Hello,

Our shop sells freestyle drones to pilots who fly by the picture from a nose camera. We want our own ready-built 5-inch quadcopter, which a customer can take out of the box, fit with a battery and fly. We expect to sell 2,000 a year.

It flies on a four-cell lithium pack (16.8 V full) with an XT60 plug, and carries 0.3 kg: the pack and a small action camera. Without the pack it should weigh 315 g. Loaded, it needs a full thrust of at least 4.5 times its weight. Some customers fit stronger propellers, so each motor mounting must carry 11 N of pull. With propellers on and no pack, it must drop into a 330 x 300 x 60 mm bay in our carry case.

Customers swap parts, so please keep to the usual fits: 5 mm propeller bore, M3 motor screws on the 16 and 19 mm cross, boards on 30.5 mm and video transmitter on 20 mm squares, and a 19 mm camera. The camera must tilt from level to 40 degrees up.

These craft crash every week, on grass and on concrete, and fly from -10 to 35 °C. A bent or broken arm must be replaceable at home with hex keys and a soldering iron, and we want to stock one spare arm, not two or four.

We are aiming at a works cost of 140 euros complete. The maker is a small drone workshop. Its router does not accept carbon or glass-epoxy laminate, and its moulds do not fill walls under 1 mm.

Could you send us a design?

Regards

## Design

**What the weight and the thrust ask for**

At 315 g plus 0.3 kg the craft takes off at 615 g. Thrust of 4.5 times that is 27 N, or 6.8 N a rotor. I expect trouble with the mass, because the usual frame material is carbon laminate and this workshop can't cut it, so I aim higher than 6.8 N. The structure gets the 11 N case at every motor, and a crash on top.

**Keeping four discs off the body**

A 5-inch propeller sweeps 127 mm. I put the motors on a 220 mm diagonal with the arms at 40.3° to the cross axis, so they stand at x ±84 and y ±71. Fore and aft the discs clear each other by 142 - 127 = 15 mm.

A square layout at the same 142 mm spacing would be narrower, but the discs would then reach in to 8 mm from the centre line. The blades run at about the height of the top plate, 34 to 36 mm over the ground, and the battery lies on that plate, so they would strike both. In the wide layout the discs stop 20.4 mm from the centre line. The top plate is 16.1 mm to a side where they come closest, which leaves 4.3 mm. The swept outline is 295 x 269 mm.

**A frame without carbon**

A one-piece moulded frame is tempting, but it needs a large tool for 2,000 a year, and one broken arm scraps the lot. The cost aim and the repair rule both point to flat pieces, routed from sheet and bolted together.

The arms take the blows. Each is 5 mm thick and 10 mm wide. Outside the decks, the worst section is at the first lightening window, where 7.2 mm of width is left with a lever of 56 mm: 11 N x 56 / 30 mm³ = 20.5 MPa. In 7075-T6, which yields at 503 MPa, that puts the bend at about 270 N. In glass-filled nylon (140 MPa) the arm would break at about 75 N, which a fall on concrete easily exceeds. So arms and decks are 7075, and I accept the weight: four arms at 6.17 cm³ come to 69 g.

One arm drawing has to serve four corners, so the arm is flat and plain on both faces and is turned over for two of them. That swaps the 16 and 19 mm screw diagonals, so the motor holes are slots that take either. The four roots close to a ring, with 0.1 mm between neighbours, and prop each other in a crash. Two prongs reach 8 mm past the motor and meet a wall before it does.

The arms are clamped between two 1.5 mm decks, a nose plate below and a tail plate above. Two full-length decks would carry metal where there is nothing to clamp. The split also drops the floor under the camera by 6.5 mm, which makes room for the receiver and the camera lead. Eight M3 screws go up through nose plate and arms into self-clinching nuts in the tail plate, so nobody has to hold a nut under the boards.

The top plate (2 mm) and the two camera plates (1.5 mm) carry little, so they are routed from PA6-GF30. In 7075 they would add 13 g. At 44 N of thrust on about 0.69 kg, the payload presses with 0.3 x 64 = 19 N. Resting freely over the 59 mm between the middle standoffs, the plate is weakest across a pair of windows, where 15.8 mm of width is left: 125 N mm / 10.5 mm³ = 12 MPa.

The camera turns on two M2 screws between its plates. At 40° the lens rim rises to about 35 mm, into the level of the top plate, so that plate is notched at the nose. A moulded TPU bumper covers the front lobes, and brass bushes carry its screws so that the clamp doesn't rest on rubber.

**Four rotors**

I drive the propellers directly. A geared motor would spin a smaller rotor faster, but adds gears that grit and crashes would ruin. The motor is an outrunner with a 22 mm stator, 6 mm high, wound for 2,300 rpm/V. That gives 4.15 mN m an ampere: 0.083 N m at 20 A steady and 0.125 N m at 30 A in a burst.

At 21,500 rpm the burst is 281 W at the shaft. A thrust of 8.8 N through a 127 mm disc needs 148 W in theory, so the propeller must be 53% efficient, which is reasonable for a small one. I take 8.8 N as my estimate.

The blades are moulded in polycarbonate, which bends before it breaks. The mould's limit keeps them about 1.1 to 1.3 mm thick over the outer two thirds, and that costs some thrust. Two propellers turn each way, and the clockwise rotors have left-hand threads, so every nut tightens against its rotor's spin.

Each shaft runs in two 684 bearings. Motor base and bell are turned from 7075. The magnets sit in a mild-steel flux ring pressed on the bell, at least 0.026 mm tight. At -10 °C the aluminium shrinks away by 0.009 mm, and 0.017 mm remains. At 136,000 laminations a year a progressive die pays for itself. Shafts and standoffs are turned from bar, and the antenna mount is printed in PA12, because its slanting bores would need a costly mould for 2,000 pieces.

**Current and wires**

The speed controller has four bridges on one board, over an eight-sided opening 24 mm wide that lets air up through decks and arm roots. The flight controller stands above it on rubber dampers. Together the motors may draw 120 A for 3 s and 50 A after that; the flight controller's throttle limit holds them there for the sake of plug and copper. The battery lead is 14 AWG, and a cable tie takes its pull before the solder does. The motor wires are 20 AWG, taped flat on the arms. The camera lead hangs in a loop so that the tilt is free. Bearings, screws, plugs, camera, transmitter and receiver are bought.

**Building and mending it**

The first arm is laid on the nose plate and the tail plate goes over it. The other three arms then slide in between the decks one by one, and the eight screws are tightened last. Standoffs, bumper and motors follow. The speed controller is soldered before the dampers go on, so that the iron has room. Then come flight controller, radio parts and camera, the top plate with the battery strap already round it, and the propellers last.

To change an arm, the owner unsolders three wires, peels the tape off the arm and takes out the arm's two screws from below. A front arm also needs the standoff beside its root taken out, and a rear arm the screw under that standoff, since the root's corner won't pass them. The motor then moves to the new arm with its four screws.

**Against the brief**

- Mass, 315 g: missed. I estimate 360 g, plus about 25 g of leads and board components. The metal frame is the main cause. The craft is 385 - 315 = 70 g over, and even all four arms weigh only 69 g, so trimming the frame won't cure it and release waits for your answer: would you accept 385 g?
- Thrust, 4.5 times the weight: to be tested. 4 x 8.8 N on 0.685 kg is 5.2 times, for the 3 s that the throttle limit allows.
- 11 N at each motor: met in the arm, at 20.5 MPa against a yield of 503 MPa. The pull reaches the lower bearing through a squeezed O-ring, and how far the rotor lifts on it is to be tested.
- Payload of 0.3 kg: met in strength, at 12 MPa of the nylon's 140 MPa in the top plate with the load spread along it. A hook-and-loop strap holds the battery, which would otherwise lie loose on the plate. Round the plate and a pack 38 mm wide and 35 mm high it needs 155 mm, so it is 200 mm long and overlaps by 45 mm. The middle standoffs keep it from slipping off. Without a pack it is closed to a loose loop round the plate alone. The loop is 37.6 mm wide inside, because it is slipped on over the tail end before the plate is screwed down, and the plate's widest place is 37.2 mm. The action camera has no holder yet: the strap is sized for the pack alone, so a mount for the camera must still be added.
- Case: met, 295 x 269 x 45.5 mm in a bay of 330 x 300 x 60 mm.
- Four-cell pack: met at the XT60 plug, the capacitor (25 V) and the video transmitter (26 V), for 16.8 V.
- Standard fits: met in bores and hole patterns (5 mm propeller bore, M3 slots for 16 and 19 mm, squares of 30.5 and 20 mm, 19 mm between the camera plates). The speed controller has 4.1 mm holes for nylon shoulder washers, so a replacement with 3.2 mm holes needs plain washers there.
- Tilt from 0 to 40°: met, with 0.8 mm left between lens and top plate at 40°.
- One spare arm for all corners: met. Changing it with hex keys and an iron: to be tested, because the solder tabs lie just outside the flight controller's edge. If that board has to come off, its nylon nuts need a 5.5 mm spanner, so the tabs would have to reach further out.
- -10 to 35 °C: the cold end is met at the flux ring. The speed controller's heat at 35 °C is to be tested; I would not trust it at high current in still air. If it gets too hot, it needs a heat sink or a limit below 50 A.
- Weekly crashes: not shown. An arm bends at about 270 N; the force of a fall on concrete has to be worked out and checked by drop tests, and arms or top plate made thicker if they fall short.
- 140 euros: not costed; the full parts list and the assembly hours must be priced before release. Flat routed pieces, a single arm, the stamped laminations and the bought standard parts serve it.

Weak spots that stay open: a hard crash leaves an arm bent, where carbon would spring back, and it can still break the top plate. There is no fuse, because a blown one drops the craft, so pulling the plug is the only hard cut. A short left by a crash or by soldering at home could then start a fire, so I want a current-limiting XT60 adapter in the box with every craft, for the first plug-in after either but not for flight. It isn't in the model yet, and its price counts in the works cost. It can't help in the crash itself, so I must still work out whether a fuse in the battery lead can carry 120 A for 3 s and yet blow on a dead short.

design.py (build123d, millimetres) builds the pieces and their assembly, and ends with product, the parts list, where each made piece names the folder of its shop programs. Its other words: bodies: what moves as one, the first standing still; joins: how the copies of a body hold; joints: a tree, each at 0 in the pose drawn; holds_by: the pair that keeps a setting, or hand, or load; cables: drawn only; order: each copy with the way it comes from, and how far; show: about six seconds of the product at work; yearly: how many are made in a year; spec: the ratings, loads, sizes and flows of such a product; drives: what moves each axis; tools: tool points with their payload; balances: it walks, flies, swims or balances; tolerances: datums, sizes and fits that matter, by piece. Part 1 of 2:

FILE: design.py
"""5-inch FPV freestyle quadcopter. +x is its left, the nose points to -y."""
import functools
import math

from build123d import *


UP = (Align.CENTER, Align.CENTER, Align.MIN)
DOWN = (Align.CENTER, Align.CENTER, Align.MAX)
SIDES = (1, -1)

# ---------------------------------------------------------------- frame
# Top plate and camera plates are routed from black glass-filled nylon, which is as light as carbon and bends far before it cracks;
# the sheet is conditioned in room air first, so that the holes keep their places
ALLOY, COMPOSITE = "aluminium 7075-T6", "PA6-GF30"
PLATE_T, ARM_T, CHEEK_T = 2, 5, 1.5
DECK_T = 1.5
CORNER_R = 1.1  # just over the router cutter's radius
Z_NOSE = 3  # the arm bolts' heads and the bumper stand on the floor
Z_ARM = Z_NOSE + DECK_T
Z_TAIL = Z_ARM + ARM_T
Z_DECK = Z_TAIL + DECK_T
SHORT_POST = 23
Z_TOP = Z_DECK + SHORT_POST
LONG_POST = Z_TOP - Z_ARM

MOTOR_R, ARM_ANGLE = 110, 40.3
CORNERS = {"front left": (1, -1), "front right": (-1, -1), "rear right": (-1, 1), "rear left": (1, 1)}
NOSE_POST, FRONT_POST, REAR_POST, TAIL_POST = (12, -68), (14.3, -29.5), (14.3, 29.5), (9.8, 72)
STACK = 30.5  # standard M3 flight-stack square
BOLT_R = 31.5  # outer arm bolt
M3_HOLE, M3_CLOSE, M2_HOLE = 3.2, 3.1, 2.1
PRESS_NUT_HOLE, PRESS_NUT_SHANK, PRESS_NUT_D, PRESS_NUT_FLANGE = 4.2, 0.9, 6.3, 1.5  # standard M3 self-clinching nut
VTX_Y, VTX_SQUARE = 50.5, 20  # standard 20 x 20 transmitter square

TOP_EDGE = [(2.5, -56), (6.7, -60.5), (6.7, -66.5), (10.8, -72.2), (14.8, -72.2), (16.1, -70.7), (16.1, -58), (14.5, -56),
            (14.5, -42.5), (16.1, -39.8), (16.1, -36.8), (18.6, -33.7), (18.6, -25.7), (16.1, -22.8), (16.1, 22.8), (18.6, 25.7),
            (18.6, 33.2), (16.1, 36), (16.1, 46), (13.3, 49.5), (13.3, 73.5), (10.3, 76.5), (7, 76.5), (2.4, 71.5), (2.4, 69), (1, 67.5)]
TOP_HEXAGON = [(0, -11.3), (6.2, -7.3), (6.2, 0.7), (0, 4.7)]
TOP_OVAL = [(1.5, -44.3), (3.8, -39.5), (3.8, -32.3), (1.5, -27.4)]
TOP_WINDOWS = [[(5, -51.8), (8.7, -51.8), (8.7, -48.5), (5.8, -44), (3.2, -49)],
               [(2, -21.5), (6.8, -24.4), (10.2, -22), (10.2, -13.7), (7.7, -11.8), (2, -16)],
               [(7.7, 5.5), (10.2, 7.3), (10.2, 12.7), (4.8, 17.7), (2, 15), (2, 9.7)],
               [(7.3, 23.3), (8.8, 25), (8.8, 30), (7.7, 32), (7.7, 40.5), (3.7, 44.8), (2.5, 43.3), (2.5, 28)],
               [(5.2, 49.3), (6.9, 50.8), (6.9, 58), (4.6, 59.8), (2.4, 58), (2.4, 52)]]
NOSE_LOBE = [(4.5, -69), (8, -72.5), (13, -72.5), (15.5, -70), (15.5, -64), (14.3, -62)]
NOSE_SIDE = [(14.3, -42.5), (16.3, -39.8), (16.3, -35.5), (18.7, -32.5), (19.5, -28.5)]
NOSE_WAIST, NOSE_BACK = (20.5, 6.2), (12.4, 21)
NOSE_FINGER, TAIL_FINGER = (38.5, 5.3), (36.4, 5.5)  # ends of the plates on the arms: reach, half width
TAIL_FRONT = (13.5, -21.6)
TAIL_WAIST = [(21, 2.7), (22.6, 5.5), (22.6, 8.7)]
TAIL_SIDE = [(19.8, 29.8), (16.5, 34.3), (16.5, 46), (13.3, 49.5), (13.3, 73.5), (10.3, 76.5), (7, 76.5), (4, 73.5)]
TAIL_SLOT = (10, 10.5, 3.6)  # x, length, width
TAIL_WINDOW = [(0, 60), (5, 63), (5, 67)]
WELL, WELL_CORNER = 12, 9  # an eight-sided well through both decks and the arms' roots lets air up to the ESC
NOSE_WINDOW, VTX_WINDOW = [(6, -55), (6, -41)], [(5, 40), (5, 56)]  # under the camera and the transmitter
TIE_X, TIE_Y, TIE_W, TIE_T = 8.1, 32, 2.5, 1  # a cable tie takes the pull of the battery lead
STRAP_X, STRAP_W, STRAP_T = 18.8, 20, 1.5  # the battery strap's loop passes over the top plate's widest place

ARM_GAP, ARM_HORN = 0.05, 15.5  # the four roots close to a ring: each clocks its neighbours, and props them in a crash
ARM_ROOT = [(13, 19), (8, ARM_HORN), (ARM_GAP, ARM_HORN), (ARM_GAP, WELL), (WELL_CORNER, WELL), (WELL, WELL_CORNER), (WELL, ARM_GAP), (ARM_HORN, ARM_GAP)]
ARM_WIDTH, ARM_HEEL = 10, (23, -8)
ARM_EDGE = [(39, ARM_WIDTH / 2), (91, ARM_WIDTH / 2), (101.5, 11), (106, 11), (109, 9.7), (113, 9.7), (119.5, 11.8),
            (132, 7.8), (132, 4.4), (122.5, 1.9), (119.5, 1.9)]
ARM_CORNER_R, WINDOW_CORNER_R, SHAFT_RELIEF = 1.6, 1.3, 10
HEEL_HOLE, HEEL_HOLE_AT = 5, (16, 7.5)  # lightens the root
# Windows under the motor wires widen as the bending moment falls: from, to, and the width at each end
ARM_WINDOWS = [(53, 73, 2.7, 4.6), (75.5, 90.5, 5, 5.4), (93, MOTOR_R, 5.4, 5)]
FOOT_HOLES = (16, 19)  # standard M3 motor cross

CAMERA_W, CAMERA_Y, CAMERA_Z, CAMERA_TILT, CAMERA_MOST = 19, -53.5, 23, 7, 40  # standard 19 mm micro camera
CAMERA_FRONT, CAMERA_BACK, CAMERA_LID, SEAM, LENS_D, LENS_REACH = 3.5, 7.5, 1.8, 0.3, 12, 12
TAB_Y, TAB_W, TAB_PLAY, TAB_LEAD, RELIEF_R = (-60.4, -38.4), 5.6, 0.25, 0.5, 0.6
CHEEK_X = (CAMERA_W + CHEEK_T) / 2
CHEEK_FRONT = [(-64.8, LONG_POST), (-64.8, 17), (-62.2, 12.7), (-64.8, 8.5), (-64.8, 0)]
CHEEK_BACK = [(-34, 0), (-34, 4), (-36.5, 8.5), (-47.2, 13.3), (-47.2, 19.5), (-36.5, 24), (-34, 26), (-34, LONG_POST)]
CHEEK_HOLE, CHEEK_SLOT = (-59.8, 18.5), (-55.3, 14.2, 3.4, 1.8, 65)  # spare camera holes: place; place, length, width, slant

POST_D, POST_END_D, POST_WAIST_D, POST_END = 5, 5.4, 4.5, 7
POST_TAPPED, M3_DRILL, EDGE = 6, 2.5, 0.3  # drilled right through

BUMPER_EDGE = [(3.5, -73.3), (6.8, -76.8), (13.5, -76.8), (18.7, -71.5), (18.7, -66), (15.2, -61.8)]
BUMPER_H, BUMPER_PLAY, BUMPER_BEVEL = Z_ARM + 0.4, 0.15, 0.8
# The nose screws clamp through bushes, whose flanges hold the soft bumper against the plate
BUSH_D, BUSH_H, BUSH_FLANGE_D, BUSH_FLANGE_T, LOW_HEAD = 4.5, 1.2, 8, 0.5, 1.2
BUMPER_SEAT = Z_NOSE - BUSH_H
SLEEVE_D, SLEEVE_H, SLEEVE_PLAY, WEB_T, WEB_H = 7.8, SHORT_POST - 0.2, 0.3, 3, 15.5
SOFT_GRIP, BOSS_L = 0.3, 16  # the bosses run on into the web
HOLDER_D, HOLDER_L, HOLDER_AT, ANTENNA_RISE, ANTENNA_SWING = 11.5, 7, (0, 81, 26), 20, 4
TUBE_D, TUBE_BORE, TUBE_AT, TUBE_SWING, TUBE_RISE = 7, 3, (10, 80.9, 16.9), 36, 10
ANTENNA_D, ANTENNA_BASE_D, ANTENNA_L, ANTENNA_BEAD = 3.2, 4.8, 21.5, (2.6, 5.4)  # bead: place, diameter

# ---------------------------------------------------------------- 2206 motor, heights from the arm's top face
FOOT_D, FOOT_H, FLOOR_H, GUARD_D, GUARD_BORE, GUARD_LOW, GUARD_TOP = 25, 2.4, 3.4, 27.4, 23.6, 3.6, 4.6
NOTCH_W, NOTCH_R = 8.5, 5.7
BEARING_BORE, BEARING_D, BEARING_W = 4, 9, 4  # 684ZZ
RACE_D, SHIELD_BORE, BALL_D, BALL_CIRCLE, BALL_PLAY = 5.6, 6, 1.3, 6.4, 0.04
LOW_BEARING, TUBE_TOP, STEP_D, SHOULDER_D = 3, 13.4, 7.8, 12
STATOR_D, STATOR_BORE, STATOR_Z, LAMINATION_T, LAMINATIONS = 22, 11, 6, 0.35, 17
SLOTS, YOKE_D, TOOTH_W, SHOE_D, SLOT_MOUTH = 12, 13.6, 1.8, 20.4, 1.2
STACK_H = LAMINATIONS * LAMINATION_T
KEY_FLAT = 5.2  # from the axis: a flat in the bore lines up the sheets' teeth, and turns the leads to the base's notch
INSULATION_T, INSULATION_R = 0.15, (6.55, 10.6)  # epoxy between iron and wire; the bore and the pole faces stay bare
GLUE_PLAY, PRESS, JOURNAL_PLAY = 0.04, 0.03, 0.01
BEARING_PRESS = 0.014  # standard N5 bearing seat, so that the outer rings don't creep under the rotor's unbalance
COIL_R, COIL_GAP, COIL_RISE = (7, 9.7), (0.25, 0.35), 1.5
POLES, AIR_GAP, MAGNET_H, MAGNET_ARC = 14, 0.2, 6, 17
RING_D, RING_Z, RING_H = 27.6, 5, 9.5
RING_BORE = 25.4  # the wall carries the magnets' flux at 1.6 T, under the steel's knee
RIM_Z = RING_Z + RING_H
RING_PRESS = 0.06  # H7/u6 on the bell's spigot
SPIGOT_H, BELL_BORE, BELL_ROOF, ROOF_D = 2.5, 23.2, 16.2, 13
MAGNET_TOP = RIM_Z - SPIGOT_H
COMB_H, COMB_ARC = 1.2, MAGNET_ARC + 0.4  # the spigot ends in a comb, with a pocket for each magnet
PUTTY_T, PUTTY_ARC = 0.7, 30
RIM_H, HUB_D, SEAT_Z, HUB_STEP = 0.9, 12, 20.5, 0.5
SPOKES, SPOKE_ROOT_W, SPOKE_TIP_W, SPOKE_SLOT = 3, 4.7, 2.3, (8.3, 3.7, 1.6)  # slot: radius, length, width
WINDOW_R = 1.1
SHAFT_D, THREAD_Z, SHAFT_TIP, PROP_PLAY = 5, 26.5, 0.4, 0.02  # M5 x 0.8 propeller shaft
COLLAR_D, ABUTMENT_D, ABUTMENT_H = 6.5, 5.2, 0.6  # the collar takes the nut's clamp, its step the inner ring alone
ORING_CORD, ORING_SQUEEZED, WASHER_T, CENTRE = 1, 0.8, 0.5, 1.3
SHAFT_END = LOW_BEARING - ORING_SQUEEZED
RETAINER_D, RETAINER_L, RETAINER_DRILL, RETAINER_TAPPED = 2.5, 4, 2.05, 5  # the tap drill goes right through the shaft

# ---------------------------------------------------------------- 5 x 4.1 inch propeller
PROP_HUB_D, PROP_HUB_H, PROP_DRAFT, BLADES = 13.5, 8, 1, 3
ROOT_R = 1  # each blade blends into the hub all round, since polycarbonate cracks at a sharp corner
PROP_BORE, PROP_LAND, PROP_MOUTH, PROP_LEAD = SHAFT_D, (2.5, 5.5), 5.1, 0.4  # standard 5 mm hub: its reamed land is a push fit on the shaft's ground seat
POCKET_R, POCKET_W, POCKET_ARC, POCKET_DEPTH = 4.5, 1.5, 70, 6  # coring of the hub from below
# The cambered section has a round nose and a boat tail, which is finest at the tip, where the air is fastest.
# Between them it keeps the least wall at which the mould fills in polycarbonate
# radius, leading y, trailing y, leading z, trailing z, thickness, fullness of the tail, camber
BLADE = [(4, 3.4, -3.3, 6.4, 1.4, 2.8, 1.8, 0), (8.5, 4.4, -4.1, 6.8, 1, 2.2, 1.8, 0.2), (14, 6.9, -6.7, 7.1, 0.8, 1.6, 1.8, 0.5),
         (21, 9.1, -9.6, 7.3, 0.7, 1.35, 1.8, 0.8), (29, 9.8, -11, 7.3, 0.7, 1.25, 1.8, 0.9), (38, 9.1, -10, 7.1, 0.9, 1.25, 1.7, 0.8),
         (47, 7.5, -7.9, 6.6, 1.5, 1.25, 1.4, 0.6), (55.5, 5.5, -5.7, 5.9, 2.5, 1.2, 1, 0.4), (63.4, 3.2, -3.3, 5.2, 3.5, 1.15, 0.6, 0.2)]
NOSE_L, NOSE_FULL, NOSE_LAND, TRAILING_LAND = 0.8, 1.2, 0.15, 0.3  # the mould parts at the lands
AEROFOIL = [(0.2, 0.9), (0.5, 1.5), (0.8, 0.9)]  # poles between nose and tail: share of the chord and of the camber
SERRATIONS, SERRATION = [(50, -7.2), (54.5, -6), (59, -4.8)], [(-2.2, -1), (0.9, 0.9), (1.6, -1)]
RIB_W, RIB_H, CUFF_R, RIB_END, PIN_MARK = 0.5, 0.15, 19.5, 61, (13, 2.3)
NUT_FLANGE_D, NUT_AF, NUT_H, NUT_THREAD, INSERT_D, INSERT_H, NUT_MOUTH = 11.8, 8, 7.1, 4.7, 6.4, 2.2, 6  # DIN 6926 M5
SHAFT_TOP = SEAT_Z + PROP_HUB_H + NUT_H + SHAFT_TIP  # the full thread runs right through the nut and its nylon ring
BLADE_ANGLE = {"front left": -6, "front right": -6, "rear right": -28, "rear left": 29}
SPOKE_ANGLE = {"front left": 50, "front right": 93, "rear right": 24, "rear left": 85}

# ---------------------------------------------------------------- electrics
BOARD_T, NUT_T, DAMPER_D, DAMPER_H = 1.6, 2.4, 6.5, 8
STACK_WASHER, WASHER_D, COLLAR_H, ESC_HOLE = 1.5, 6, 1.5, 4.1  # nylon shoulder washers keep the stack screws off the ESC
Z_ESC = Z_DECK + PRESS_NUT_FLANGE + STACK_WASHER
Z_FC = Z_ESC + BOARD_T + DAMPER_H
ESC_W, FC_W, BOARD_R = 38, 36, 3
PHASE_Y, PHASE_TAB_W, PHASE_REACH, PHASE_X = (2.5, 7.1, 11.7), 3.4, 21, 19.2
BATTERY_X, BATTERY_Y, BATTERY_TAB, BATTERY_REACH = 5, 20, (0.8, 9.8), 23.4
CAP_D, CAP_L, CAP_Y, CAP_PITCH, CAP_LEAD_Y, CAP_HOLE = 10, 13, 25, 5, 21, 0.9
SOCKET_DEPTH, SOCKET_H, PLUG_OUT, PIN_Z = 4.2, 2.9, 2, 1.5  # JST SH, 1.0 pitch
MOUTH = FC_W / 2 - 0.7
# ways, middle of the mouth, the way it faces (degrees from +y)
FC_SOCKETS = {"esc": (7, -MOUTH, -7, 90), "gps": (6, -MOUTH, 5, 90), "camera": (3, -6, -MOUTH, 180), "receiver": (4, 4, -MOUTH, 180),
              "vtx": (6, -6, MOUTH, 0), "led": (4, 6, MOUTH, 0)}
ESC_SOCKET = (7, -1, 0, 90)
USB_AT = (FC_W / 2 + 0.7, 1, -90)  # micro-B
VTX_SPACER = 4
Z_VTX = Z_DECK + VTX_SPACER
VTX_SOCKET, VTX_COAX = (6, -2.5, 11.5, 0), (4.7, 8.5)
RECEIVER, RECEIVER_Y, TAPE_T = (18, 11, 3.5), -32, 1
MOTOR_WIRE, WIRE_PITCH, BATTERY_WIRE, SIGNAL_WIRE = 1.8, 2, 3.4, 0.7  # 20, 14 and 30 AWG
WRAP_T, WRAP = 0.3, [(39.5, 1.2, 2.1), (44, 0.4, 1.4), (50, 0, 1), (59, 0, 1)]  # radius, the wires' shift and height
POST_LOOP_X, POST_LOOPS = 15.3, [(6.2, 22.1, 2.1), (8.1, 23.9, 2.1), (8.3, 25.1, 4)]  # wires round the stack's post: radius, widest y, height
LEAD_SLEEVE = (88.5, 96, 1.5)  # from, to, the wires' height
XT60_AT, XT60_SWING, XT60_RISE, XT60_ROLL = (6.5, 116, 34.5), -4, 0, -19
XT60_W, XT60_T, XT60_L, XT60_PITCH, SHRINK_L = 15.6, 8.1, 16, 7.2, 12.5


def pair(*points):
    """Points on the left, and their twins on the right."""
    return [(s * x, y) for x, y in points for s in SIDES]


def square(side, y=0):
    return [(sx * side / 2, y + sy * side / 2) for sx, sy in CORNERS.values()]


def turned(x, y, degrees):
    a = math.radians(degrees)
    return x * math.cos(a) - y * math.sin(a), x * math.sin(a) + y * math.cos(a)


def on_arm(r, across=0, sy=1):
    """A point of a left arm; across counts toward the body's long axis."""
    x, y = turned(r, across, ARM_ANGLE)
    return x, sy * y


def both_halves(half):
    return half + [(-x, y) for x, y in reversed(half) if x]


def outline(points, radius=CORNER_R):
    """A polygon with rounded corners."""
    if sum(a[0] * b[1] - a[1] * b[0] for a, b in zip(points, points[1:] + points[:1])) < 0:
        points = points[::-1]
    with BuildSketch() as s:
        Polygon(*points, align=None)
        if radius:
            fillet(s.vertices(), radius)
    return s.sketch


def half_section(points):
    """Radius and height of a turned piece, ready to revolve about z."""
    return Plane.XZ * outline(points, 0)


def finger(size, sy):
    reach, half = size
    return [on_arm(reach, -sy * half, sy), on_arm(reach, sy * half, sy)]


def tab_slots():
    """Slots for the camera plates, with a relief for the cutter at each corner."""
    w, length = CHEEK_T + TAB_PLAY, TAB_W + TAB_PLAY
    with BuildSketch() as s:
        with Locations(*pair(*((CHEEK_X, y) for y in TAB_Y))):
            Rectangle(w, length)
            with GridLocations(w, length - 2 * RELIEF_R, 2, 2):
                Circle(RELIEF_R)
    return s.sketch


def well():
    return outline(both_halves([(WELL_CORNER, -WELL), (WELL, -WELL_CORNER), (WELL, WELL_CORNER), (WELL_CORNER, WELL)]), ARM_CORNER_R)


ARM_BOLTS = [(sx * on_arm(BOLT_R)[0], sy * on_arm(BOLT_R)[1]) for sx, sy in CORNERS.values()]
MOTOR_SCREWS = [turned(FOOT_HOLES[k % 2] / 2, 0, 45 + 90 * k) for k in range(4)]


# ================================================================ frame
def make_top_plate():
    with BuildPart() as p:
        with BuildSketch():
            add(outline(both_halves(TOP_EDGE)))
            for window in (both_halves(TOP_HEXAGON), both_halves(TOP_OVAL)):
                add(outline(window), mode=Mode.SUBTRACT)
            for window in TOP_WINDOWS:
                for s in SIDES:
                    add(outline([(s * x, y) for x, y in window]), mode=Mode.SUBTRACT)
            add(tab_slots(), mode=Mode.SUBTRACT)
            with Locations(*pair(NOSE_POST, FRONT_POST, REAR_POST, TAIL_POST)):
                Circle(M3_HOLE / 2, mode=Mode.SUBTRACT)
        extrude(amount=PLATE_T)
    return p.part


def make_nose_plate():
    waist_x, waist_y = NOSE_WAIST
    half = [*NOSE_LOBE, *NOSE_SIDE, *finger(NOSE_FINGER, -1), (waist_x, -waist_y), NOSE_WAIST, *finger(NOSE_FINGER, 1), NOSE_BACK]
    with BuildPart() as p:
        with BuildSketch():
            add(outline(both_halves(half)))
            add(tab_slots(), mode=Mode.SUBTRACT)
            add(well(), mode=Mode.SUBTRACT)
            add(outline(both_halves(NOSE_WINDOW), 3), mode=Mode.SUBTRACT)
            with Locations(*pair(NOSE_POST, FRONT_POST)):
                Circle(M3_HOLE / 2, mode=Mode.SUBTRACT)
            with Locations(*square(STACK), *ARM_BOLTS):
                Circle(M3_CLOSE / 2, mode=Mode.SUBTRACT)
        extrude(amount=DECK_T)
    return p.part


def make_tail_plate():
    half = [TAIL_FRONT, *finger(TAIL_FINGER, -1), *((x, -y) for x, y in reversed(TAIL_WAIST)), *TAIL_WAIST, *finger(TAIL_FINGER, 1), *TAIL_SIDE]
    slot_x, slot_l, slot_w = TAIL_SLOT
    with BuildPart() as p:
        with BuildSketch():
            add(outline(both_halves(half)))
            add(outline(both_halves(TAIL_WINDOW)), mode=Mode.SUBTRACT)
            add(well(), mode=Mode.SUBTRACT)
            add(outline(both_halves(VTX_WINDOW), 3), mode=Mode.SUBTRACT)
            with Locations(*pair((slot_x, VTX_Y))):
                SlotOverall(slot_l, slot_w, rotation=90, mode=Mode.SUBTRACT)
            with Locations(*pair(REAR_POST, TAIL_POST, (TIE_X, TIE_Y)), *square(VTX_SQUARE, VTX_Y)):
                Circle(M3_HOLE / 2, mode=Mode.SUBTRACT)
            with Locations(*ARM_BOLTS, *square(STACK)):
                Circle(PRESS_NUT_HOLE / 2, mode=Mode.SUBTRACT)
        extrude(amount=DECK_T)
    return p.part


def make_arm():
    """Along +x from the craft's centre. Turned over, it serves the other two corners."""
    root = [turned(x, y, -ARM_ANGLE) for x, y in ARM_ROOT]
    near, far = (d / 2 for d in FOOT_HOLES)
    with BuildPart() as p:
        with BuildSketch():
            add(outline([*root, ARM_HEEL, *((r, -w) for r, w in ARM_EDGE), *reversed(ARM_EDGE)], ARM_CORNER_R))
            with Locations(turned(STACK / 2, STACK / 2, -ARM_ANGLE), (BOLT_R, 0)):
                Circle(M3_CLOSE / 2, mode=Mode.SUBTRACT)
            with Locations(turned(*HEEL_HOLE_AT, -ARM_ANGLE)):
                Circle(HEEL_HOLE / 2, mode=Mode.SUBTRACT)
            for start, end, *widths in ARM_WINDOWS:
                side = [(r, w / 2) for r, w in zip((start, end), widths)]
                add(outline(side + [(r, -w) for r, w in reversed(side)], WINDOW_CORNER_R), mode=Mode.SUBTRACT)
            with Locations((MOTOR_R, 0)):
                Circle(SHAFT_RELIEF / 2, mode=Mode.SUBTRACT)
                with PolarLocations((near + far) / 2, 4, 45):
                    SlotCenterToCenter(far - near, M3_HOLE, mode=Mode.SUBTRACT)
        extrude(amount=ARM_T)
    return p.part


def make_camera_plate():
    """Flat: x is the craft's y, and y the height over the nose plate."""
    *slot_at, slot_l, slot_w, slant = CHEEK_SLOT
    with BuildPart() as p:
        with BuildSketch() as s:
            add(outline(CHEEK_FRONT + CHEEK_BACK, 0))
            fillet(s.vertices().filter_by_position(Axis.Y, 1, LONG_POST - 1), 2)
            with Locations(*((y, LONG_POST / 2) for y in TAB_Y)):
                for side, length in zip(SIDES, (PLATE_T, DECK_T)):
                    root, end = side * LONG_POST / 2, side * (LONG_POST / 2 + length)
                    add(outline(both_halves([(TAB_W / 2, root), (TAB_W / 2, end - side * TAB_LEAD), (TAB_W / 2 - TAB_LEAD, end)]), 0))
                with GridLocations(TAB_W + 2 * RELIEF_R, LONG_POST, 2, 2):
                    Circle(RELIEF_R, mode=Mode.SUBTRACT)
            with Locations((CAMERA_Y, CAMERA_Z - Z_ARM), CHEEK_HOLE):
                Circle(M2_HOLE / 2, mode=Mode.SUBTRACT)
            with Locations(tuple(slot_at)):
                SlotOverall(slot_l, slot_w, rotation=slant, mode=Mode.SUBTRACT)
        extrude(amount=CHEEK_T)
    return p.part


def standoff(length, end_d, waist_d):
    r, step = end_d / 2, (end_d - waist_d) / 2
    waist = [(r, POST_END), (r - step, POST_END + 2 * step), (r - step, length - POST_END - 2 * step), (r, length - POST_END)] if step else []
    with BuildPart() as p:
        revolve(half_section([(0, 0), (r - EDGE, 0), (r, EDGE), *waist, (r, length - EDGE), (r - EDGE, length), (0, length)]), Axis.Z)
        Hole(M3_DRILL / 2)
        with Locations(Location(), Location((0, 0, length), (180, 0, 0))):
            Cylinder(3 / 2, POST_TAPPED, align=UP, mode=Mode.SUBTRACT)
    return p.part


def make_long_standoff():
    return standoff(LONG_POST, POST_END_D, POST_WAIST_D)


def make_short_standoff():
    return standoff(SHORT_POST, POST_D, POST_D)


def make_bumper():
    """A tray under the nose plate's lobes, with a rim round them."""
    tail_x, tail_y = NOSE_LOBE[-1]
    with BuildSketch() as seat:
        add(outline(both_halves([*NOSE_LOBE, (tail_x, tail_y + 5)])))
        offset(amount=BUMPER_PLAY)
    with BuildPart() as p:
        extrude(outline(both_halves(BUMPER_EDGE), 0), BUMPER_H)
        chamfer(p.edges().group_by(Axis.Z)[0], BUMPER_BEVEL)
        chamfer(p.edges().group_by(Axis.Z)[-1].filter_by_position(Axis.Y, -90, tail_y - 1), BUMPER_BEVEL / 2)
        extrude(Pos(0, 0, Z_NOSE) * seat.sketch, BUMPER_H, mode=Mode.SUBTRACT)
        with Locations(*pair(NOSE_POST)):
            Cylinder((BUSH_D - SOFT_GRIP) / 2, Z_NOSE, align=UP, mode=Mode.SUBTRACT)
            Cylinder(BUSH_FLANGE_D / 2 + BUMPER_PLAY, BUMPER_SEAT, align=UP, mode=Mode.SUBTRACT)
    return p.part


def aimed(at, swing, rise):
    """A place whose z points aft, swung toward the right and raised."""
    return Pos(at) * Rot(0, 0, swing) * Rot(rise - 90, 0, 0)


ANTENNA_PLACE = aimed(HOLDER_AT, ANTENNA_SWING, ANTENNA_RISE)
MOUNT_PLACE = Pos(0, TAIL_POST[1], Z_DECK)
HOLDER = MOUNT_PLACE.inverse() * ANTENNA_PLACE
TUBES = [MOUNT_PLACE.inverse() * aimed((s * TUBE_AT[0], *TUBE_AT[1:]), -s * TUBE_SWING, TUBE_RISE) for s in SIDES]
MOUNT_BOSSES = [(HOLDER, HOLDER_D, ANTENNA_BASE_D - SOFT_GRIP), *((t, TUBE_D, TUBE_BORE) for t in TUBES)]  # mouth, outside, bore


def make_antenna_mount():
    """Two sleeves for the tail standoffs, a holder for the video antenna and two sockets for aerial tubes."""
    post_x, aft = TAIL_POST[0], (Align.CENTER, Align.MIN, Align.MIN)
    with BuildPart() as p:
        for place, d, _ in MOUNT_BOSSES:
            with Locations(place):
                Cylinder(d / 2, BOSS_L, align=DOWN)
        split(bisect_by=Plane.XZ, keep=Keep.BOTTOM)
        Box(2 * post_x, WEB_T, WEB_H, align=aft)
        with Locations(*pair((post_x, 0))):
            Cylinder(SLEEVE_D / 2, SLEEVE_H, align=UP)
            Hole((POST_D + SLEEVE_PLAY) / 2)
        for place, _, d in MOUNT_BOSSES:
            with Locations(place):
                Cylinder(d / 2, BOSS_L, align=DOWN, mode=Mode.SUBTRACT)
    return p.part


# ================================================================ motor
def base_profiles():
    """Radius and height of the motor base as turned: underside and rim, upper side, bore."""
    seat, tube, top_seat = (BEARING_D - BEARING_PRESS) / 2, (STATOR_BORE - GLUE_PLAY) / 2, TUBE_TOP - BEARING_W
    rim = [(FOOT_D / 2 - EDGE, 0), (FOOT_D / 2, EDGE), (FOOT_D / 2, FOOT_H), (GUARD_D / 2, GUARD_LOW), (GUARD_D / 2, GUARD_TOP)]
    upper = [(GUARD_BORE / 2, GUARD_TOP), (GUARD_BORE / 2, FLOOR_H), (SHOULDER_D / 2, FLOOR_H), (SHOULDER_D / 2, STATOR_Z), (tube, STATOR_Z),
             (tube, TUBE_TOP - EDGE), (tube - EDGE, TUBE_TOP)]
    bore = [(seat + EDGE, TUBE_TOP), (seat, TUBE_TOP - EDGE), (seat, top_seat), (STEP_D / 2, top_seat), (STEP_D / 2, LOW_BEARING + BEARING_W),
            (seat, LOW_BEARING + BEARING_W), (seat, EDGE), (seat + EDGE, 0)]
    return rim, upper, bore


def base_notches():
    """Four notches between the feet let air and the three leads in."""
    with BuildSketch() as s:
        with PolarLocations(NOTCH_R + GUARD_D / 4, 4):
            SlotOverall(GUARD_D / 2, NOTCH_W)
    return s.sketch


def make_motor_base():
    with BuildPart() as p:
        revolve(half_section(sum(base_profiles(), [])), Axis.Z)
        extrude(base_notches(), GUARD_LOW, mode=Mode.SUBTRACT)
        with Locations((GLUE_PLAY / 2 - KEY_FLAT, 0, STATOR_Z)):
            Box(1, STATOR_BORE, TUBE_TOP, align=(Align.MAX, Align.CENTER, Align.MIN), mode=Mode.SUBTRACT)
        with Locations(*MOTOR_SCREWS):
            Cylinder(3 / 2, FLOOR_H, align=UP, mode=Mode.SUBTRACT)  # M3
    return p.part


def stator_slot(lining=0.0):
    """The room between two teeth, open to the rim."""
    half = 180 / SLOTS
    with BuildSketch() as s:
        Circle(SHOE_D / 2 - lining)
        Circle(YOKE_D / 2 + lining, mode=Mode.SUBTRACT)
        Polygon((0, 0), turned(STATOR_D, 0, -half), turned(STATOR_D, 0, half), align=None, mode=Mode.INTERSECT)
        for side in SIDES:
            Rectangle(2 * STATOR_D, TOOTH_W + 2 * lining, rotation=side * half, mode=Mode.SUBTRACT)
        fillet(s.vertices(), 0.3 - lining)
        with Locations((STATOR_D / 2 - 0.4, 0)):
            Rectangle(2, SLOT_MOUTH - 2 * lining)
    return s.sketch


def stator_face(inner, outer, lining=0.0):
    slot = stator_slot(lining)
    with BuildSketch() as s:
        Circle(outer)
        Circle(inner, mode=Mode.SUBTRACT)
        with PolarLocations(0, SLOTS, 180 / SLOTS):
            add(slot, mode=Mode.SUBTRACT)
    return s.sketch


def make_lamination():
    face = stator_face(STATOR_BORE / 2, STATOR_D / 2)
    with BuildPart() as p:
        with BuildSketch():
            add(face)
            with Locations((-KEY_FLAT, 0)):
                Rectangle(1, 4, align=(Align.MAX, Align.CENTER))
        extrude(amount=LAMINATION_T)
    return p.part


def make_slot_insulation():
    """Epoxy powder, fused onto the bonded stack: it lines the slots and covers both ends of the teeth."""
    coat, iron = stator_face(*INSULATION_R, INSULATION_T), stator_face(STATOR_BORE / 2, STATOR_D / 2)
    with BuildPart() as p:
        extrude(Pos(0, 0, -INSULATION_T) * coat, STACK_H + 2 * INSULATION_T)
        extrude(iron, STACK_H, mode=Mode.SUBTRACT)
    return p.part


def make_winding():
    """Twelve coils on the insulated teeth, and the ring of wires that links them under the stack."""
    inner, outer = COIL_R
    with BuildPart() as coil:
        for r, gap in zip(COIL_R, COIL_GAP):
            width = 2 * r * math.tan(math.pi / SLOTS) - gap
            with BuildSketch(Plane.YZ.offset(r)):
                RectangleRounded(width, STACK_H + 2 * COIL_RISE, 0.42 * width)
        loft()
        with Locations((outer, 0, 0)):
            Box(outer, TOOTH_W + 2 * INSULATION_T, STACK_H + 2 * INSULATION_T, mode=Mode.SUBTRACT)
    with BuildPart() as p:
        with Locations((0, 0, STACK_H / 2)):
            with PolarLocations(0, SLOTS):
                add(coil.part)
        revolve(half_section([(inner + 0.3, -1.1), (inner + 1.1, -1.1), (inner + 1.1, -0.4), (inner + 0.3, -0.4)]), Axis.Z)
    return p.part


def bell_profiles():
    """Radius and height of the bell as turned: outside from the spigot up, and inside from the seat down."""
    spigot, low = (RING_BORE + RING_PRESS) / 2, MAGNET_TOP - COMB_H
    outside = [(spigot - EDGE, low), (spigot, low + EDGE), (spigot, RIM_Z), (RING_D / 2, RIM_Z), (RING_D / 2, RIM_Z + RIM_H - EDGE),
               (RING_D / 2 - EDGE, RIM_Z + RIM_H), (HUB_D / 2, SEAT_Z - HUB_STEP), (HUB_D / 2, SEAT_Z)]
    inside = [(SHAFT_D / 2, SEAT_Z), (SHAFT_D / 2, BELL_ROOF + EDGE), (SHAFT_D / 2 + EDGE, BELL_ROOF), (ROOF_D / 2, BELL_ROOF), (BELL_BORE / 2, RIM_Z), (BELL_BORE / 2, low)]
    return outside, inside


def bell_window(radius):
    """The opening between two spokes, out to that radius."""
    root, tip = HUB_D / 2, RING_D / 2
    slope = (SPOKE_TIP_W - SPOKE_ROOT_W) / 2 / (tip - root)
    flank = [(r, SPOKE_ROOT_W / 2 + slope * (r - root)) for r in (0, radius + 1)]
    with BuildSketch() as s:
        Circle(radius)
        Circle(root + 0.1, mode=Mode.SUBTRACT)
        with PolarLocations(0, SPOKES):
            add(outline(flank + [(r, -w) for r, w in reversed(flank)], 0), mode=Mode.SUBTRACT)
        fillet(s.vertices(), WINDOW_R)
    return s.sketch


def spoke_slots():
    r, length, width = SPOKE_SLOT
    with BuildSketch() as s:
        with PolarLocations(r, SPOKES):
            SlotOverall(length, width)
    return s.sketch


def magnet_pockets():
    corners = [turned(r, 0, side * COMB_ARC / 2) for side in SIDES for r in (BELL_BORE / 2 - 1, RING_D / 2)[::side]]
    with BuildSketch() as s:
        with PolarLocations(0, POLES, MAGNET_ARC / 2):
            add(outline(corners, 0))
    return s.sketch


WINDOW_THROUGH, WINDOW_OPEN = BELL_BORE / 2 - 0.1, RING_D / 2 + 2.5


def make_bell():
    with BuildPart() as p:
        revolve(half_section(sum(bell_profiles(), [])), Axis.Z)
        extrude(bell_window(WINDOW_THROUGH), SEAT_Z, mode=Mode.SUBTRACT)
        extrude(Pos(0, 0, RIM_Z + RIM_H) * bell_window(WINDOW_OPEN), SEAT_Z, mode=Mode.SUBTRACT)
        extrude(spoke_slots(), SEAT_Z, mode=Mode.SUBTRACT)
        extrude(magnet_pockets(), MAGNET_TOP, mode=Mode.SUBTRACT)
    return p.part


def make_balance_putty():
    """A dab inside the spigot; the balancing machine gives its place and weight, to 0.04 g mm of unbalance left (G6.3)."""
    r, low, high = BELL_BORE / 2, MAGNET_TOP + 0.2, RIM_Z - 0.2
    with BuildPart() as p:
        revolve(half_section([(r, low), (r, high), (r - PUTTY_T, high - PUTTY_T / 2), (r - PUTTY_T, low + PUTTY_T / 2)]), Axis.Z, PUTTY_ARC)
    return p.part


def make_flux_ring():
    bore, r = RING_BORE / 2, RING_D / 2
    with BuildPart() as p:
        revolve(half_section([(bore, 0), (r, 0), (r, RING_H), (bore + EDGE, RING_H), (bore, RING_H - EDGE)]), Axis.Z)
    return p.part


def make_magnet():
    inner, outer = STATOR_D / 2 + AIR_GAP, (RING_BORE - GLUE_PLAY) / 2
    with BuildPart() as p:
        revolve(half_section([(inner, 0), (outer, 0), (outer, MAGNET_H), (inner, MAGNET_H)]), Axis.Z, MAGNET_ARC)
    return p.part


def shaft_profile():
    journal, seat, prop = (BEARING_BORE - JOURNAL_PLAY) / 2, (SHAFT_D + PRESS) / 2, (SHAFT_D - PROP_PLAY) / 2
    collar = [(ABUTMENT_D / 2, TUBE_TOP), (ABUTMENT_D / 2, TUBE_TOP + ABUTMENT_H), (COLLAR_D / 2, TUBE_TOP + ABUTMENT_H), (COLLAR_D / 2, BELL_ROOF)]
    return [(journal - 0.2, SHAFT_END), (journal, SHAFT_END + 0.2), (journal, TUBE_TOP), *collar, (seat, BELL_ROOF), (seat, SEAT_Z - 0.5), (prop, SEAT_Z),
            (prop, THREAD_Z), (SHAFT_D / 2, THREAD_Z), (SHAFT_D / 2, SHAFT_TOP - SHAFT_TIP), (SHAFT_D / 2 - SHAFT_TIP, SHAFT_TOP)]


def make_shaft():
    """Both hands have this shape; only the M5 thread differs."""
    with BuildPart() as p:
        revolve(half_section([(0, SHAFT_END), *shaft_profile(), (CENTRE, SHAFT_TOP), (0, SHAFT_TOP - CENTRE)]), Axis.Z)
        with Locations((0, 0, SHAFT_END)):
            Hole(RETAINER_DRILL / 2)
            Cylinder(RETAINER_D / 2, RETAINER_TAPPED, align=UP, mode=Mode.SUBTRACT)
    return p.part


# ================================================================ propeller
def blade_poles(row, side):
    """Poles of a blade's upper (1) or lower (-1) face, from trailing to leading edge."""
    _, lead_y, trail_y, lead_z, trail_z, thickness, tail, camber = row
    end = NOSE_L / (lead_y - trail_y)
    body = [(chord, arch, thickness) for chord, arch in ((end, 4 * end), *AEROFOIL, (1 - end, 4 * end))]
    poles = [(0, 0, NOSE_LAND), (0, 0, NOSE_FULL * thickness), *body, (1, 0, tail), (1, 0, TRAILING_LAND)]
    return [(lead_y + (trail_y - lead_y) * chord, lead_z + (trail_z - lead_z) * chord + arch * camber + side * height / 2) for chord, arch, height in reversed(poles)]


def aerofoil(row):
    upper, lower = (blade_poles(row, side) for side in SIDES)
    with BuildSketch(Plane.YZ.offset(row[0])) as s:
        with BuildLine():
            Bezier(*lower)
            Line(lower[-1], upper[-1])
            Bezier(*reversed(upper))
            Line(upper[0], lower[0])
        make_face()
    return s.sketch


def make_blade():
    """Along +x, leading toward +y, with a cuff line, a spine, a ring and three notches at the tip's trailing edge."""
    mark_r, mark_size = PIN_MARK
    with BuildPart() as skin:
        loft([aerofoil(row) for row in BLADE])
    with BuildPart() as ribs:
        with BuildSketch():
            SlotArc(CenterArc((0, 0), CUFF_R, -24, 47, mode=Mode.PRIVATE), RIB_W)
            with Locations(((CUFF_R + RIB_END) / 2, 0)):
                Rectangle(RIB_END - CUFF_R, RIB_W)
            with Locations((mark_r, 0)):
                Circle(mark_size + RIB_W / 2)
                Circle(mark_size - RIB_W / 2, mode=Mode.SUBTRACT)
        extrude(amount=2 * PROP_HUB_H)
        with Locations((0, 0, RIB_H)):
            add(skin.part, mode=Mode.INTERSECT)
    with BuildPart() as p:
        add(skin.part)
        add(ribs.part)
        with BuildSketch():
            with Locations(*SERRATIONS):
                add(outline(SERRATION, 0))
        extrude(amount=PROP_HUB_H, mode=Mode.SUBTRACT)
    return p.part


def hub_profile():
    lean = PROP_HUB_H * math.tan(math.radians(PROP_DRAFT))
    return [(PROP_HUB_D / 2, 0), (PROP_HUB_D / 2 - lean, PROP_HUB_H)]


def hub_pocket():
    lean = POCKET_DEPTH * math.tan(math.radians(PROP_DRAFT))
    with BuildPart() as p:
        for z, width in ((0, POCKET_W), (POCKET_DEPTH, POCKET_W - 2 * lean)):
            with BuildSketch(Plane.XY.offset(z)):
                SlotArc(CenterArc((0, 0), POCKET_R, 180 / BLADES - POCKET_ARC / 2, POCKET_ARC, mode=Mode.PRIVATE), width)
        loft()
    return p.part


@functools.cache
def make_propeller_ccw():
    blade, pocket, mouth = make_blade(), hub_pocket(), PROP_MOUTH / 2
    bore = [(mouth, PROP_HUB_H), *((PROP_BORE / 2, z) for z in reversed(PROP_LAND)), (mouth, PROP_LEAD), (mouth + PROP_LEAD, 0)]
    with BuildPart() as p:
        revolve(half_section(hub_profile() + bore), Axis.Z)
        with PolarLocations(0, BLADES):
            add(blade)
        fillet(p.edges(Select.NEW), ROOT_R)
        with PolarLocations(0, BLADES):
            add(pocket, mode=Mode.SUBTRACT)
    return p.part


def make_propeller_cw():
    other = make_propeller_ccw()
    with BuildPart() as p:
        add(other)
        mirror(about=Plane.XZ, mode=Mode.REPLACE)
    return p.part


# ================================================================ boards
def make_esc():
    """Four-in-one speed controller: six phase tabs on each side, two battery tabs aft."""
    near, far = BATTERY_TAB
    with BuildPart() as p:
        with BuildSketch() as s:
            RectangleRounded(ESC_W, ESC_W, BOARD_R)
            with Locations(*((0, side * y) for y in PHASE_Y for side in SIDES)):
                RectangleRounded(2 * PHASE_REACH, PHASE_TAB_W, 0.6)
            with Locations(*pair(((near + far) / 2, BATTERY_REACH / 2))):
                RectangleRounded(far - near, BATTERY_REACH, 0.6)
            fillet([v for v in s.vertices() if abs(max(abs(v.X), abs(v.Y)) - ESC_W / 2) < 1e-6 and min(abs(v.X), abs(v.Y)) < STACK / 2], 0.5)
            with Locations(*square(STACK)):
                Circle(ESC_HOLE / 2, mode=Mode.SUBTRACT)
            with Locations(*pair((CAP_PITCH / 2, CAP_LEAD_Y))):
                Circle(CAP_HOLE / 2, mode=Mode.SUBTRACT)
        extrude(amount=BOARD_T)
    return p.part


def make_flight_controller():
    with BuildPart() as p:
        with BuildSketch():
            RectangleRounded(FC_W, FC_W, BOARD_R)
            with Locations(*square(STACK)):
                Circle(M3_HOLE / 2, mode=Mode.SUBTRACT)
        extrude(amount=BOARD_T)
    return p.part


# ================================================================ bought parts
def screw(d, length, head_d, head_h, key, dome=0.0):
    """The head bears on z = 0. A dome gives a button or pan head; key 0 a cross recess."""
    r, tip = head_d / 2, 0.12 * d
    with BuildPart() as p:
        with BuildSketch(Plane.XZ):
            with BuildLine():
                Polyline((r * 0.42, head_h), (0, head_h), (0, -length), (d / 2 - tip, -length), (d / 2, tip - length), (d / 2, 0), (r, 0), (r, dome or 0.9 * head_h))
                if dome:
                    RadiusArc((r, dome), (r * 0.42, head_h), -1.25 * r)
                else:
                    Polyline((r, 0.9 * head_h), (r - 0.1 * head_h, head_h), (r * 0.42, head_h))
            make_face()
        revolve(axis=Axis.Z)
        with BuildSketch(Plane.XY.offset(head_h)):
            if key:
                RegularPolygon(key / 2, 6, major_radius=False)
            else:
                Rectangle(0.55 * head_d, 0.12 * head_d)
                Rectangle(0.12 * head_d, 0.55 * head_d)
        extrude(amount=-0.6 * head_h, mode=Mode.SUBTRACT)
    return p.part


def make_button_screw(length):
    return screw(3, length, 5.7, 1.65, 2, 0.25)


def make_cap_screw(length):
    return screw(3, length, 5.5, 3, 2.5)


def make_nose_screw():
    return screw(3, 8, 6, LOW_HEAD, 2)

def make_shaft_screw():
    return screw(RETAINER_D, RETAINER_L, 4.7, 1.5, 1.5, 0.25)


def make_camera_screw():
    return screw(2, 4, 4, 1.6, 0, 0.7)


def ring(bore, d, height):
    with BuildPart() as p:
        Cylinder(d / 2, height, align=UP)
        Hole(bore / 2)
    return p.part


def make_inner_ring():
    with BuildPart() as p:
        add(ring(BEARING_BORE, RACE_D, BEARING_W))
        with Locations((0, 0, BEARING_W / 2)):
            Torus(BALL_CIRCLE / 2, BALL_D / 2 + BALL_PLAY, mode=Mode.SUBTRACT)
    return p.part


def make_outer_ring():
    """With its shields, and the row of balls that runs in the inner ring's groove."""
    with BuildPart() as p:
        add(ring(SHIELD_BORE, BEARING_D, BEARING_W))
        with Locations((0, 0, BEARING_W / 2)):
            Torus(BALL_CIRCLE / 2, BALL_D / 2)
    return p.part


def flanged_bush(bore, d, height, flange_d, flange_t):
    """The flange lies under z = 0, and the shank rises from there."""
    r, lead = d / 2, 0.2
    with BuildPart() as p:
        revolve(half_section([(bore / 2, -flange_t), (flange_d / 2, -flange_t), (flange_d / 2, 0), (r, 0), (r, height - lead), (r - lead, height), (bore / 2, height)]), Axis.Z)
    return p.part


def make_bumper_bush():
    return flanged_bush(M3_HOLE, BUSH_D, BUSH_H, BUSH_FLANGE_D, BUSH_FLANGE_T)


def make_stack_washer():
    return flanged_bush(M3_CLOSE, ESC_HOLE - 0.1, COLLAR_H, WASHER_D, STACK_WASHER)


def make_nut(height=NUT_T, flats=5.5):
    corner = 0.6 * flats
    with BuildPart() as p:
        revolve(half_section([(1.5, 0), (corner - 0.6, 0), (corner, 0.35), (corner, height - 0.35), (corner - 0.6, height), (1.5, height)]), Axis.Z)
        with BuildSketch():
            RegularPolygon(flats / 2, 6, major_radius=False)
        extrude(amount=height, mode=Mode.INTERSECT)
    return p.part


def make_press_nut():
    """Its body stands on z = 0; the shank ends well inside the plate, so the bolt clamps the plate onto the arm."""
    with BuildPart() as p:
        Cylinder(PRESS_NUT_D / 2, PRESS_NUT_FLANGE, align=UP)
        Cylinder(PRESS_NUT_HOLE / 2, PRESS_NUT_SHANK, align=DOWN)
        Hole(3 / 2)
    return p.part


def make_prop_nut():
    r, bore = NUT_FLANGE_D / 2, SHAFT_D / 2
    with BuildPart() as p:
        revolve(half_section([(0, 0), (4.7, 0), (4.7, NUT_THREAD - 0.5), (3.9, NUT_THREAD), (0, NUT_THREAD)]), Axis.Z)
        with BuildSketch():
            RegularPolygon(NUT_AF / 2, 6, major_radius=False)
        extrude(amount=NUT_H, mode=Mode.INTERSECT)
        revolve(half_section([(0, 0), (r, 0), (r, 1), (3.85, 2), (3.85, NUT_H - 0.6), (3.3, NUT_H), (0, NUT_H)]), Axis.Z)
        Hole(bore)
        with Locations((0, 0, NUT_THREAD)):
            Cylinder(INSERT_D / 2, INSERT_H, align=UP, mode=Mode.SUBTRACT)
            Cylinder(NUT_MOUTH / 2, NUT_H, align=UP, mode=Mode.SUBTRACT)
    return p.part


def make_nut_insert():
    """Bored 4.3 when new: the shaft presses its thread into the whole height."""
    return ring(SHAFT_D, INSERT_D, INSERT_H)


def make_oring():
    """As it is before it is squeezed between the bearing and the washer."""
    with BuildPart() as p:
        with BuildSketch(Plane.XZ):
            with Locations(((BEARING_BORE + ORING_CORD) / 2, 0)):
                Circle(ORING_CORD / 2)
        revolve(axis=Axis.Z)
    return p.part


def make_damper():
    with BuildPart() as p:
        Cylinder(DAMPER_D / 2, DAMPER_H, align=UP)
        Cylinder(2.5, 4, align=UP, mode=Mode.SUBTRACT)
        with Locations((0, 0, DAMPER_H)):
            Cylinder(2.5, 1, align=DOWN, mode=Mode.SUBTRACT)
    return p.part


def make_damper_stud():
    with BuildPart() as p:
        revolve(half_section([(0, -1), (2.5, -1), (2.5, 0), (1.5, 0), (1.5, 4.7), (1.2, 5), (0, 5)]), Axis.Z)
    return p.part


def make_camera():
    """About its pivot, looking along -y."""
    ahead = Plane.XZ.offset(CAMERA_FRONT)
    with BuildPart() as p:
        with BuildSketch(ahead):
            RectangleRounded(CAMERA_W, CAMERA_W, 2.5)
        extrude(amount=-CAMERA_FRONT - CAMERA_BACK)
        with BuildSketch(Plane.XZ.offset(CAMERA_LID - CAMERA_BACK)):
            Rectangle(2 * CAMERA_W, 2 * CAMERA_W)
            RectangleRounded(CAMERA_W - 2 * SEAM, CAMERA_W - 2 * SEAM, 2.5 - SEAM, mode=Mode.SUBTRACT)
        extrude(amount=SEAM, mode=Mode.SUBTRACT)
        with BuildSketch(ahead):
            Circle(7)
        extrude(amount=3.3)
        with BuildSketch(ahead):
            Circle(LENS_D / 2)  # M12 lens
        extrude(amount=LENS_REACH - CAMERA_FRONT)
        chamfer(p.edges().group_by(Axis.Y)[0], 0.4)
        with BuildSketch(Plane.XZ.offset(LENS_REACH)):
            Circle(4.4)
        extrude(amount=-1.8, mode=Mode.SUBTRACT)
        for s in SIDES:
            with BuildSketch(Plane.YZ.offset(s * CAMERA_W / 2)):
                Circle(1)  # M2
            extrude(amount=-s * 3.5, mode=Mode.SUBTRACT)
        with Locations((0, CAMERA_BACK, 0)):
            add(socket_room(3), mode=Mode.SUBTRACT)
    return p.part


def make_lens():
    with BuildPart() as p:
        with BuildSketch(Plane.XZ):
            with BuildLine():
                Polyline((0, 1.6), (0, 0), (4.4, 0), (4.4, 0.6))
                RadiusArc((4.4, 0.6), (0, 1.6), -10.2)
            make_face()
        revolve(axis=Axis.Z)
    return p.part


def socket_room(ways, grip=0.0):
    """What a plug fills: the mouth at the origin faces +y, with two keys along the floor."""
    with BuildPart() as p:
        with BuildSketch(Plane.XZ):
            with Locations((0, PIN_Z + 0.1)):
                Rectangle(ways + 0.9 + grip, 1.7)
            with Locations(*pair((ways / 2 + 0.2, 0.6))):
                Rectangle(0.5, 0.5)
        extrude(amount=3)
    return p.part


def make_socket(ways):
    room = socket_room(ways)
    with BuildPart() as p:
        Box(ways + 2, SOCKET_DEPTH, SOCKET_H, align=(Align.CENTER, Align.MAX, Align.MIN))
        add(room, mode=Mode.SUBTRACT)
    return p.part


def make_plug(ways):
    room = socket_room(ways, 2 * PRESS)
    with BuildPart() as p:
        with Locations((0, 0, 0.2)):
            Box(ways + 1.6, PLUG_OUT, SOCKET_H - 0.3, align=(Align.CENTER, Align.MIN, Align.MIN))
        add(room)
    return p.part


def make_usb_socket():
    with BuildPart() as p:
        extrude(Plane.XZ * outline(both_halves([(2.8, 0), (3.75, 1), (3.75, 2.5)]), 0.4), 5)
        extrude(Plane.XZ * outline(both_halves([(2.65, 0.3), (3.45, 1.1), (3.45, 2.2)]), 0.2), 3.8, mode=Mode.SUBTRACT)
        with Locations((0, -2.6, 1.6)):
            Box(5, 3.4, 0.6)
        with Locations(*pair((2.1, -1.8))):
            with Locations((0, 0, 2.35)):
                Box(0.7, 1.2, 0.5, mode=Mode.SUBTRACT)  # windows for the plug's latches
    return p.part


def make_transmitter():
    with BuildPart() as p:
        with BuildSketch():
            RectangleRounded(21, 23, 1)
            with Locations(*square(VTX_SQUARE)):
                Circle(3)
                Circle(M3_HOLE / 2, mode=Mode.SUBTRACT)
        extrude(amount=BOARD_T)
        with Locations((0, 0, BOARD_T)):
            with Locations((0.5, -2.5)):
                Box(11, 15, 2.4, align=UP)  # shield
            with Locations((-8, 4)):
                Box(3.6, 3.6, 1.8, align=UP)  # choke
            with Locations((-8.3, -2.5), (8.3, -2.5)):
                with GridLocations(1.6, 2.4, 2, 3):
                    Box(0.9, 1.6, 0.8, align=UP)
            with Locations(VTX_COAX):
                Cylinder(1.2, 2.2, align=UP)  # U.FL
    return p.part


def make_receiver():
    with BuildPart() as p:
        Box(*RECEIVER, align=UP)
        fillet(p.edges().filter_by(Axis.X), 1)
        with Locations((5.5, 0, RECEIVER[2])):
            Box(3, 3, 3.5, align=UP)  # ceramic aerial
    return p.part


def make_receiver_tape():
    with BuildPart() as p:
        Box(RECEIVER[0] - 2, RECEIVER[1] - 2, TAPE_T, align=UP)
    return p.part


def make_antenna():
    """Its soft sleeve is a push fit in the holder."""
    base, r = ANTENNA_BASE_D / 2, ANTENNA_D / 2
    bead_z, bead_d = ANTENNA_BEAD
    with BuildPart() as p:
        revolve(half_section([(0, -HOLDER_L), (base - EDGE, -HOLDER_L), (base, 1 - HOLDER_L), (base, bead_z), (r, bead_z), (r, ANTENNA_L), (0, ANTENNA_L)]), Axis.Z)
        with Locations((0, 0, bead_z)):
            Sphere(bead_d / 2)
    return p.part


def make_capacitor():
    """Lying along +y on z = 0, its leads bent down through the board."""
    reach, drop = CAP_Y - CAP_LEAD_Y, Z_DECK + CAP_D / 2 - Z_ESC + 0.6
    with BuildPart() as p:
        with Locations(Location((0, 0, CAP_D / 2), (-90, 0, 0))):
            Cylinder(CAP_D / 2, CAP_L, align=UP)
        fillet(p.edges().filter_by(GeomType.CIRCLE), 0.6)
        for s in SIDES:
            x, z = s * CAP_PITCH / 2, CAP_D / 2
            with BuildLine() as lead:
                FilletPolyline((x, 0.5, z), (x, -reach, z), (x, -reach, z - drop), radius=0.7)
            with BuildSketch(Plane((x, 0.5, z), z_dir=(0, -1, 0))):
                Circle(0.3)
            sweep(path=lead.line)
    return p.part


def make_cable_tie():
    """Upright, through the tail plate and over the capacitor with a battery wire on each side; z = 0 is the plate's underside."""
    half, top = TIE_X - TIE_T / 2, DECK_T + CAP_D
    with BuildPart() as p:
        with BuildSketch(Plane.XZ):
            for grown, mode in ((TIE_T, Mode.ADD), (0, Mode.SUBTRACT)):
                with BuildSketch(mode=mode) as s:
                    with Locations((0, top / 2)):
                        Rectangle(2 * (half + grown), top + 2 * grown)
                    fillet(s.vertices().group_by(Axis.Y)[-1], BATTERY_WIRE / 2 + grown)
                    fillet(s.vertices().group_by(Axis.Y)[0], 0.4 + grown)
        extrude(amount=TIE_W / 2, both=True)
        with Locations((0, 0, top + TIE_T / 2)):
            Box(4.5, 4.5, 3.5, align=UP)  # head
    return p.part


def make_battery_strap():
    """As shipped: its 200 mm are closed to a loop of two turns round the bare top plate; z = 0 is the plate's underside."""
    with BuildPart() as p:
        with BuildSketch(Plane.XZ):
            with Locations((0, PLATE_T / 2)):
                RectangleRounded(2 * (STRAP_X + 2 * STRAP_T), PLATE_T + 4 * STRAP_T, 2 * STRAP_T)
                Rectangle(2 * STRAP_X, PLATE_T, mode=Mode.SUBTRACT)
        extrude(amount=STRAP_W / 2, both=True)
    return p.part


def make_solder(d, height):
    with BuildPart() as p:
        with BuildSketch(Plane.XZ):
            Ellipse(d / 2, height)
            Rectangle(d, d + height, align=Align.MIN, mode=Mode.INTERSECT)
        revolve(axis=Axis.Z)
    return p.part


def wrap_section(r, shift, height, grown):
    """Tape round the arm and the three wires on it."""
    w, top, wires = ARM_WIDTH / 2 + grown, ARM_T + height + MOTOR_WIRE / 2 + 0.1 + grown, WIRE_PITCH + 0.6 + grown / 2
    points = [(-w, -grown), (w, -grown), (w, ARM_T + 0.6 + grown), (shift + wires, top), (shift - wires, top), (-w, ARM_T + grown)]
    return Plane.YZ.offset(r) * outline(points, 0)


def wire_wrap(hand):
    with BuildPart() as p:
        loft([wrap_section(*row, WRAP_T) for row in WRAP], ruled=True)
        loft([wrap_section(*row, 0) for row in WRAP], ruled=True, mode=Mode.SUBTRACT)
        if hand < 0:
            mirror(about=Plane.XZ, mode=Mode.REPLACE)
    return p.part


def make_lead_sleeve():
    start, end, height = LEAD_SLEEVE
    with BuildPart() as p:
        with BuildSketch(Plane.YZ.offset(start)):
            with Locations((0, height)):
                SlotCenterToCenter(2 * WIRE_PITCH + 0.6, 2 * height)
                SlotCenterToCenter(2 * WIRE_PITCH + 0.6, 2 * height - 0.8, mode=Mode.SUBTRACT)
        extrude(amount=end - start)
    return p.part


def make_xt60():
    """XT60 male: the wires enter at z = 0, and the bevelled side is minus."""
    def key(less):
        w, t = XT60_W / 2 - less, XT60_T / 2 - less
        return outline([(-w, -t), (w - 2.6, -t), (w, 2.6 - t), (w, t - 2.6), (w - 2.6, t), (-w, t)], 0.4)

    with BuildPart() as p:
        extrude(key(0), XT60_L)
        extrude(Pos(0, 0, XT60_L) * key(0.8), -8, mode=Mode.SUBTRACT)
        with Locations((-1, XT60_T / 2, 4.3), (-1, -XT60_T / 2, 4.3)):
            Box(10, 0.8, 5.5, mode=Mode.SUBTRACT)  # finger grips
        with Locations(*pair((XT60_PITCH / 2, 0))):
            Hole(2.1)
            Cylinder(2.9, 1.5, align=UP, mode=Mode.SUBTRACT)
    return p.part


def make_xt60_pin():
    with BuildPart() as p:
        revolve(half_section([(0, 1), (1.8, 1), (1.8, -3.5), (2.1, -3.5), (2.1, 8), (1.75, 8), (1.75, 14.3), (1.2, 15), (0, 15)]), Axis.Z)
    return p.part


def make_shrink():
    bore = BATTERY_WIRE / 2 + 0.05
    with BuildPart() as p:
        revolve(half_section([(2.1, 1.5), (2.1, -3.7), (bore, -5.5), (bore, -SHRINK_L), (bore + 0.4, -SHRINK_L), (bore + 0.4, -5.7), (2.6, -3.8), (2.6, 1.5)]), Axis.Z)
    return p.part


# ================================================================ places
def heading(sx, sy):
    x, y = on_arm(1)
    return math.degrees(math.atan2(sy * y, sx * x))


def socket_place(socket, z, y0=0):
    _, x, y, facing = socket
    return Pos(x, y0 + y, z + BOARD_T) * Rot(0, 0, facing)


OVER = Rot(180, 0, 0)
ARMS = [Rot(0, 0, heading(*c)) for c in CORNERS.values()]
HANDS = [sx * sy for sx, sy in CORNERS.values()]  # 1 turns anticlockwise, on a right-hand thread
MOTORS = [arm * Pos(MOTOR_R, 0, Z_TAIL) for arm in ARMS]
AXES = [Pos(m.position) for m in MOTORS]
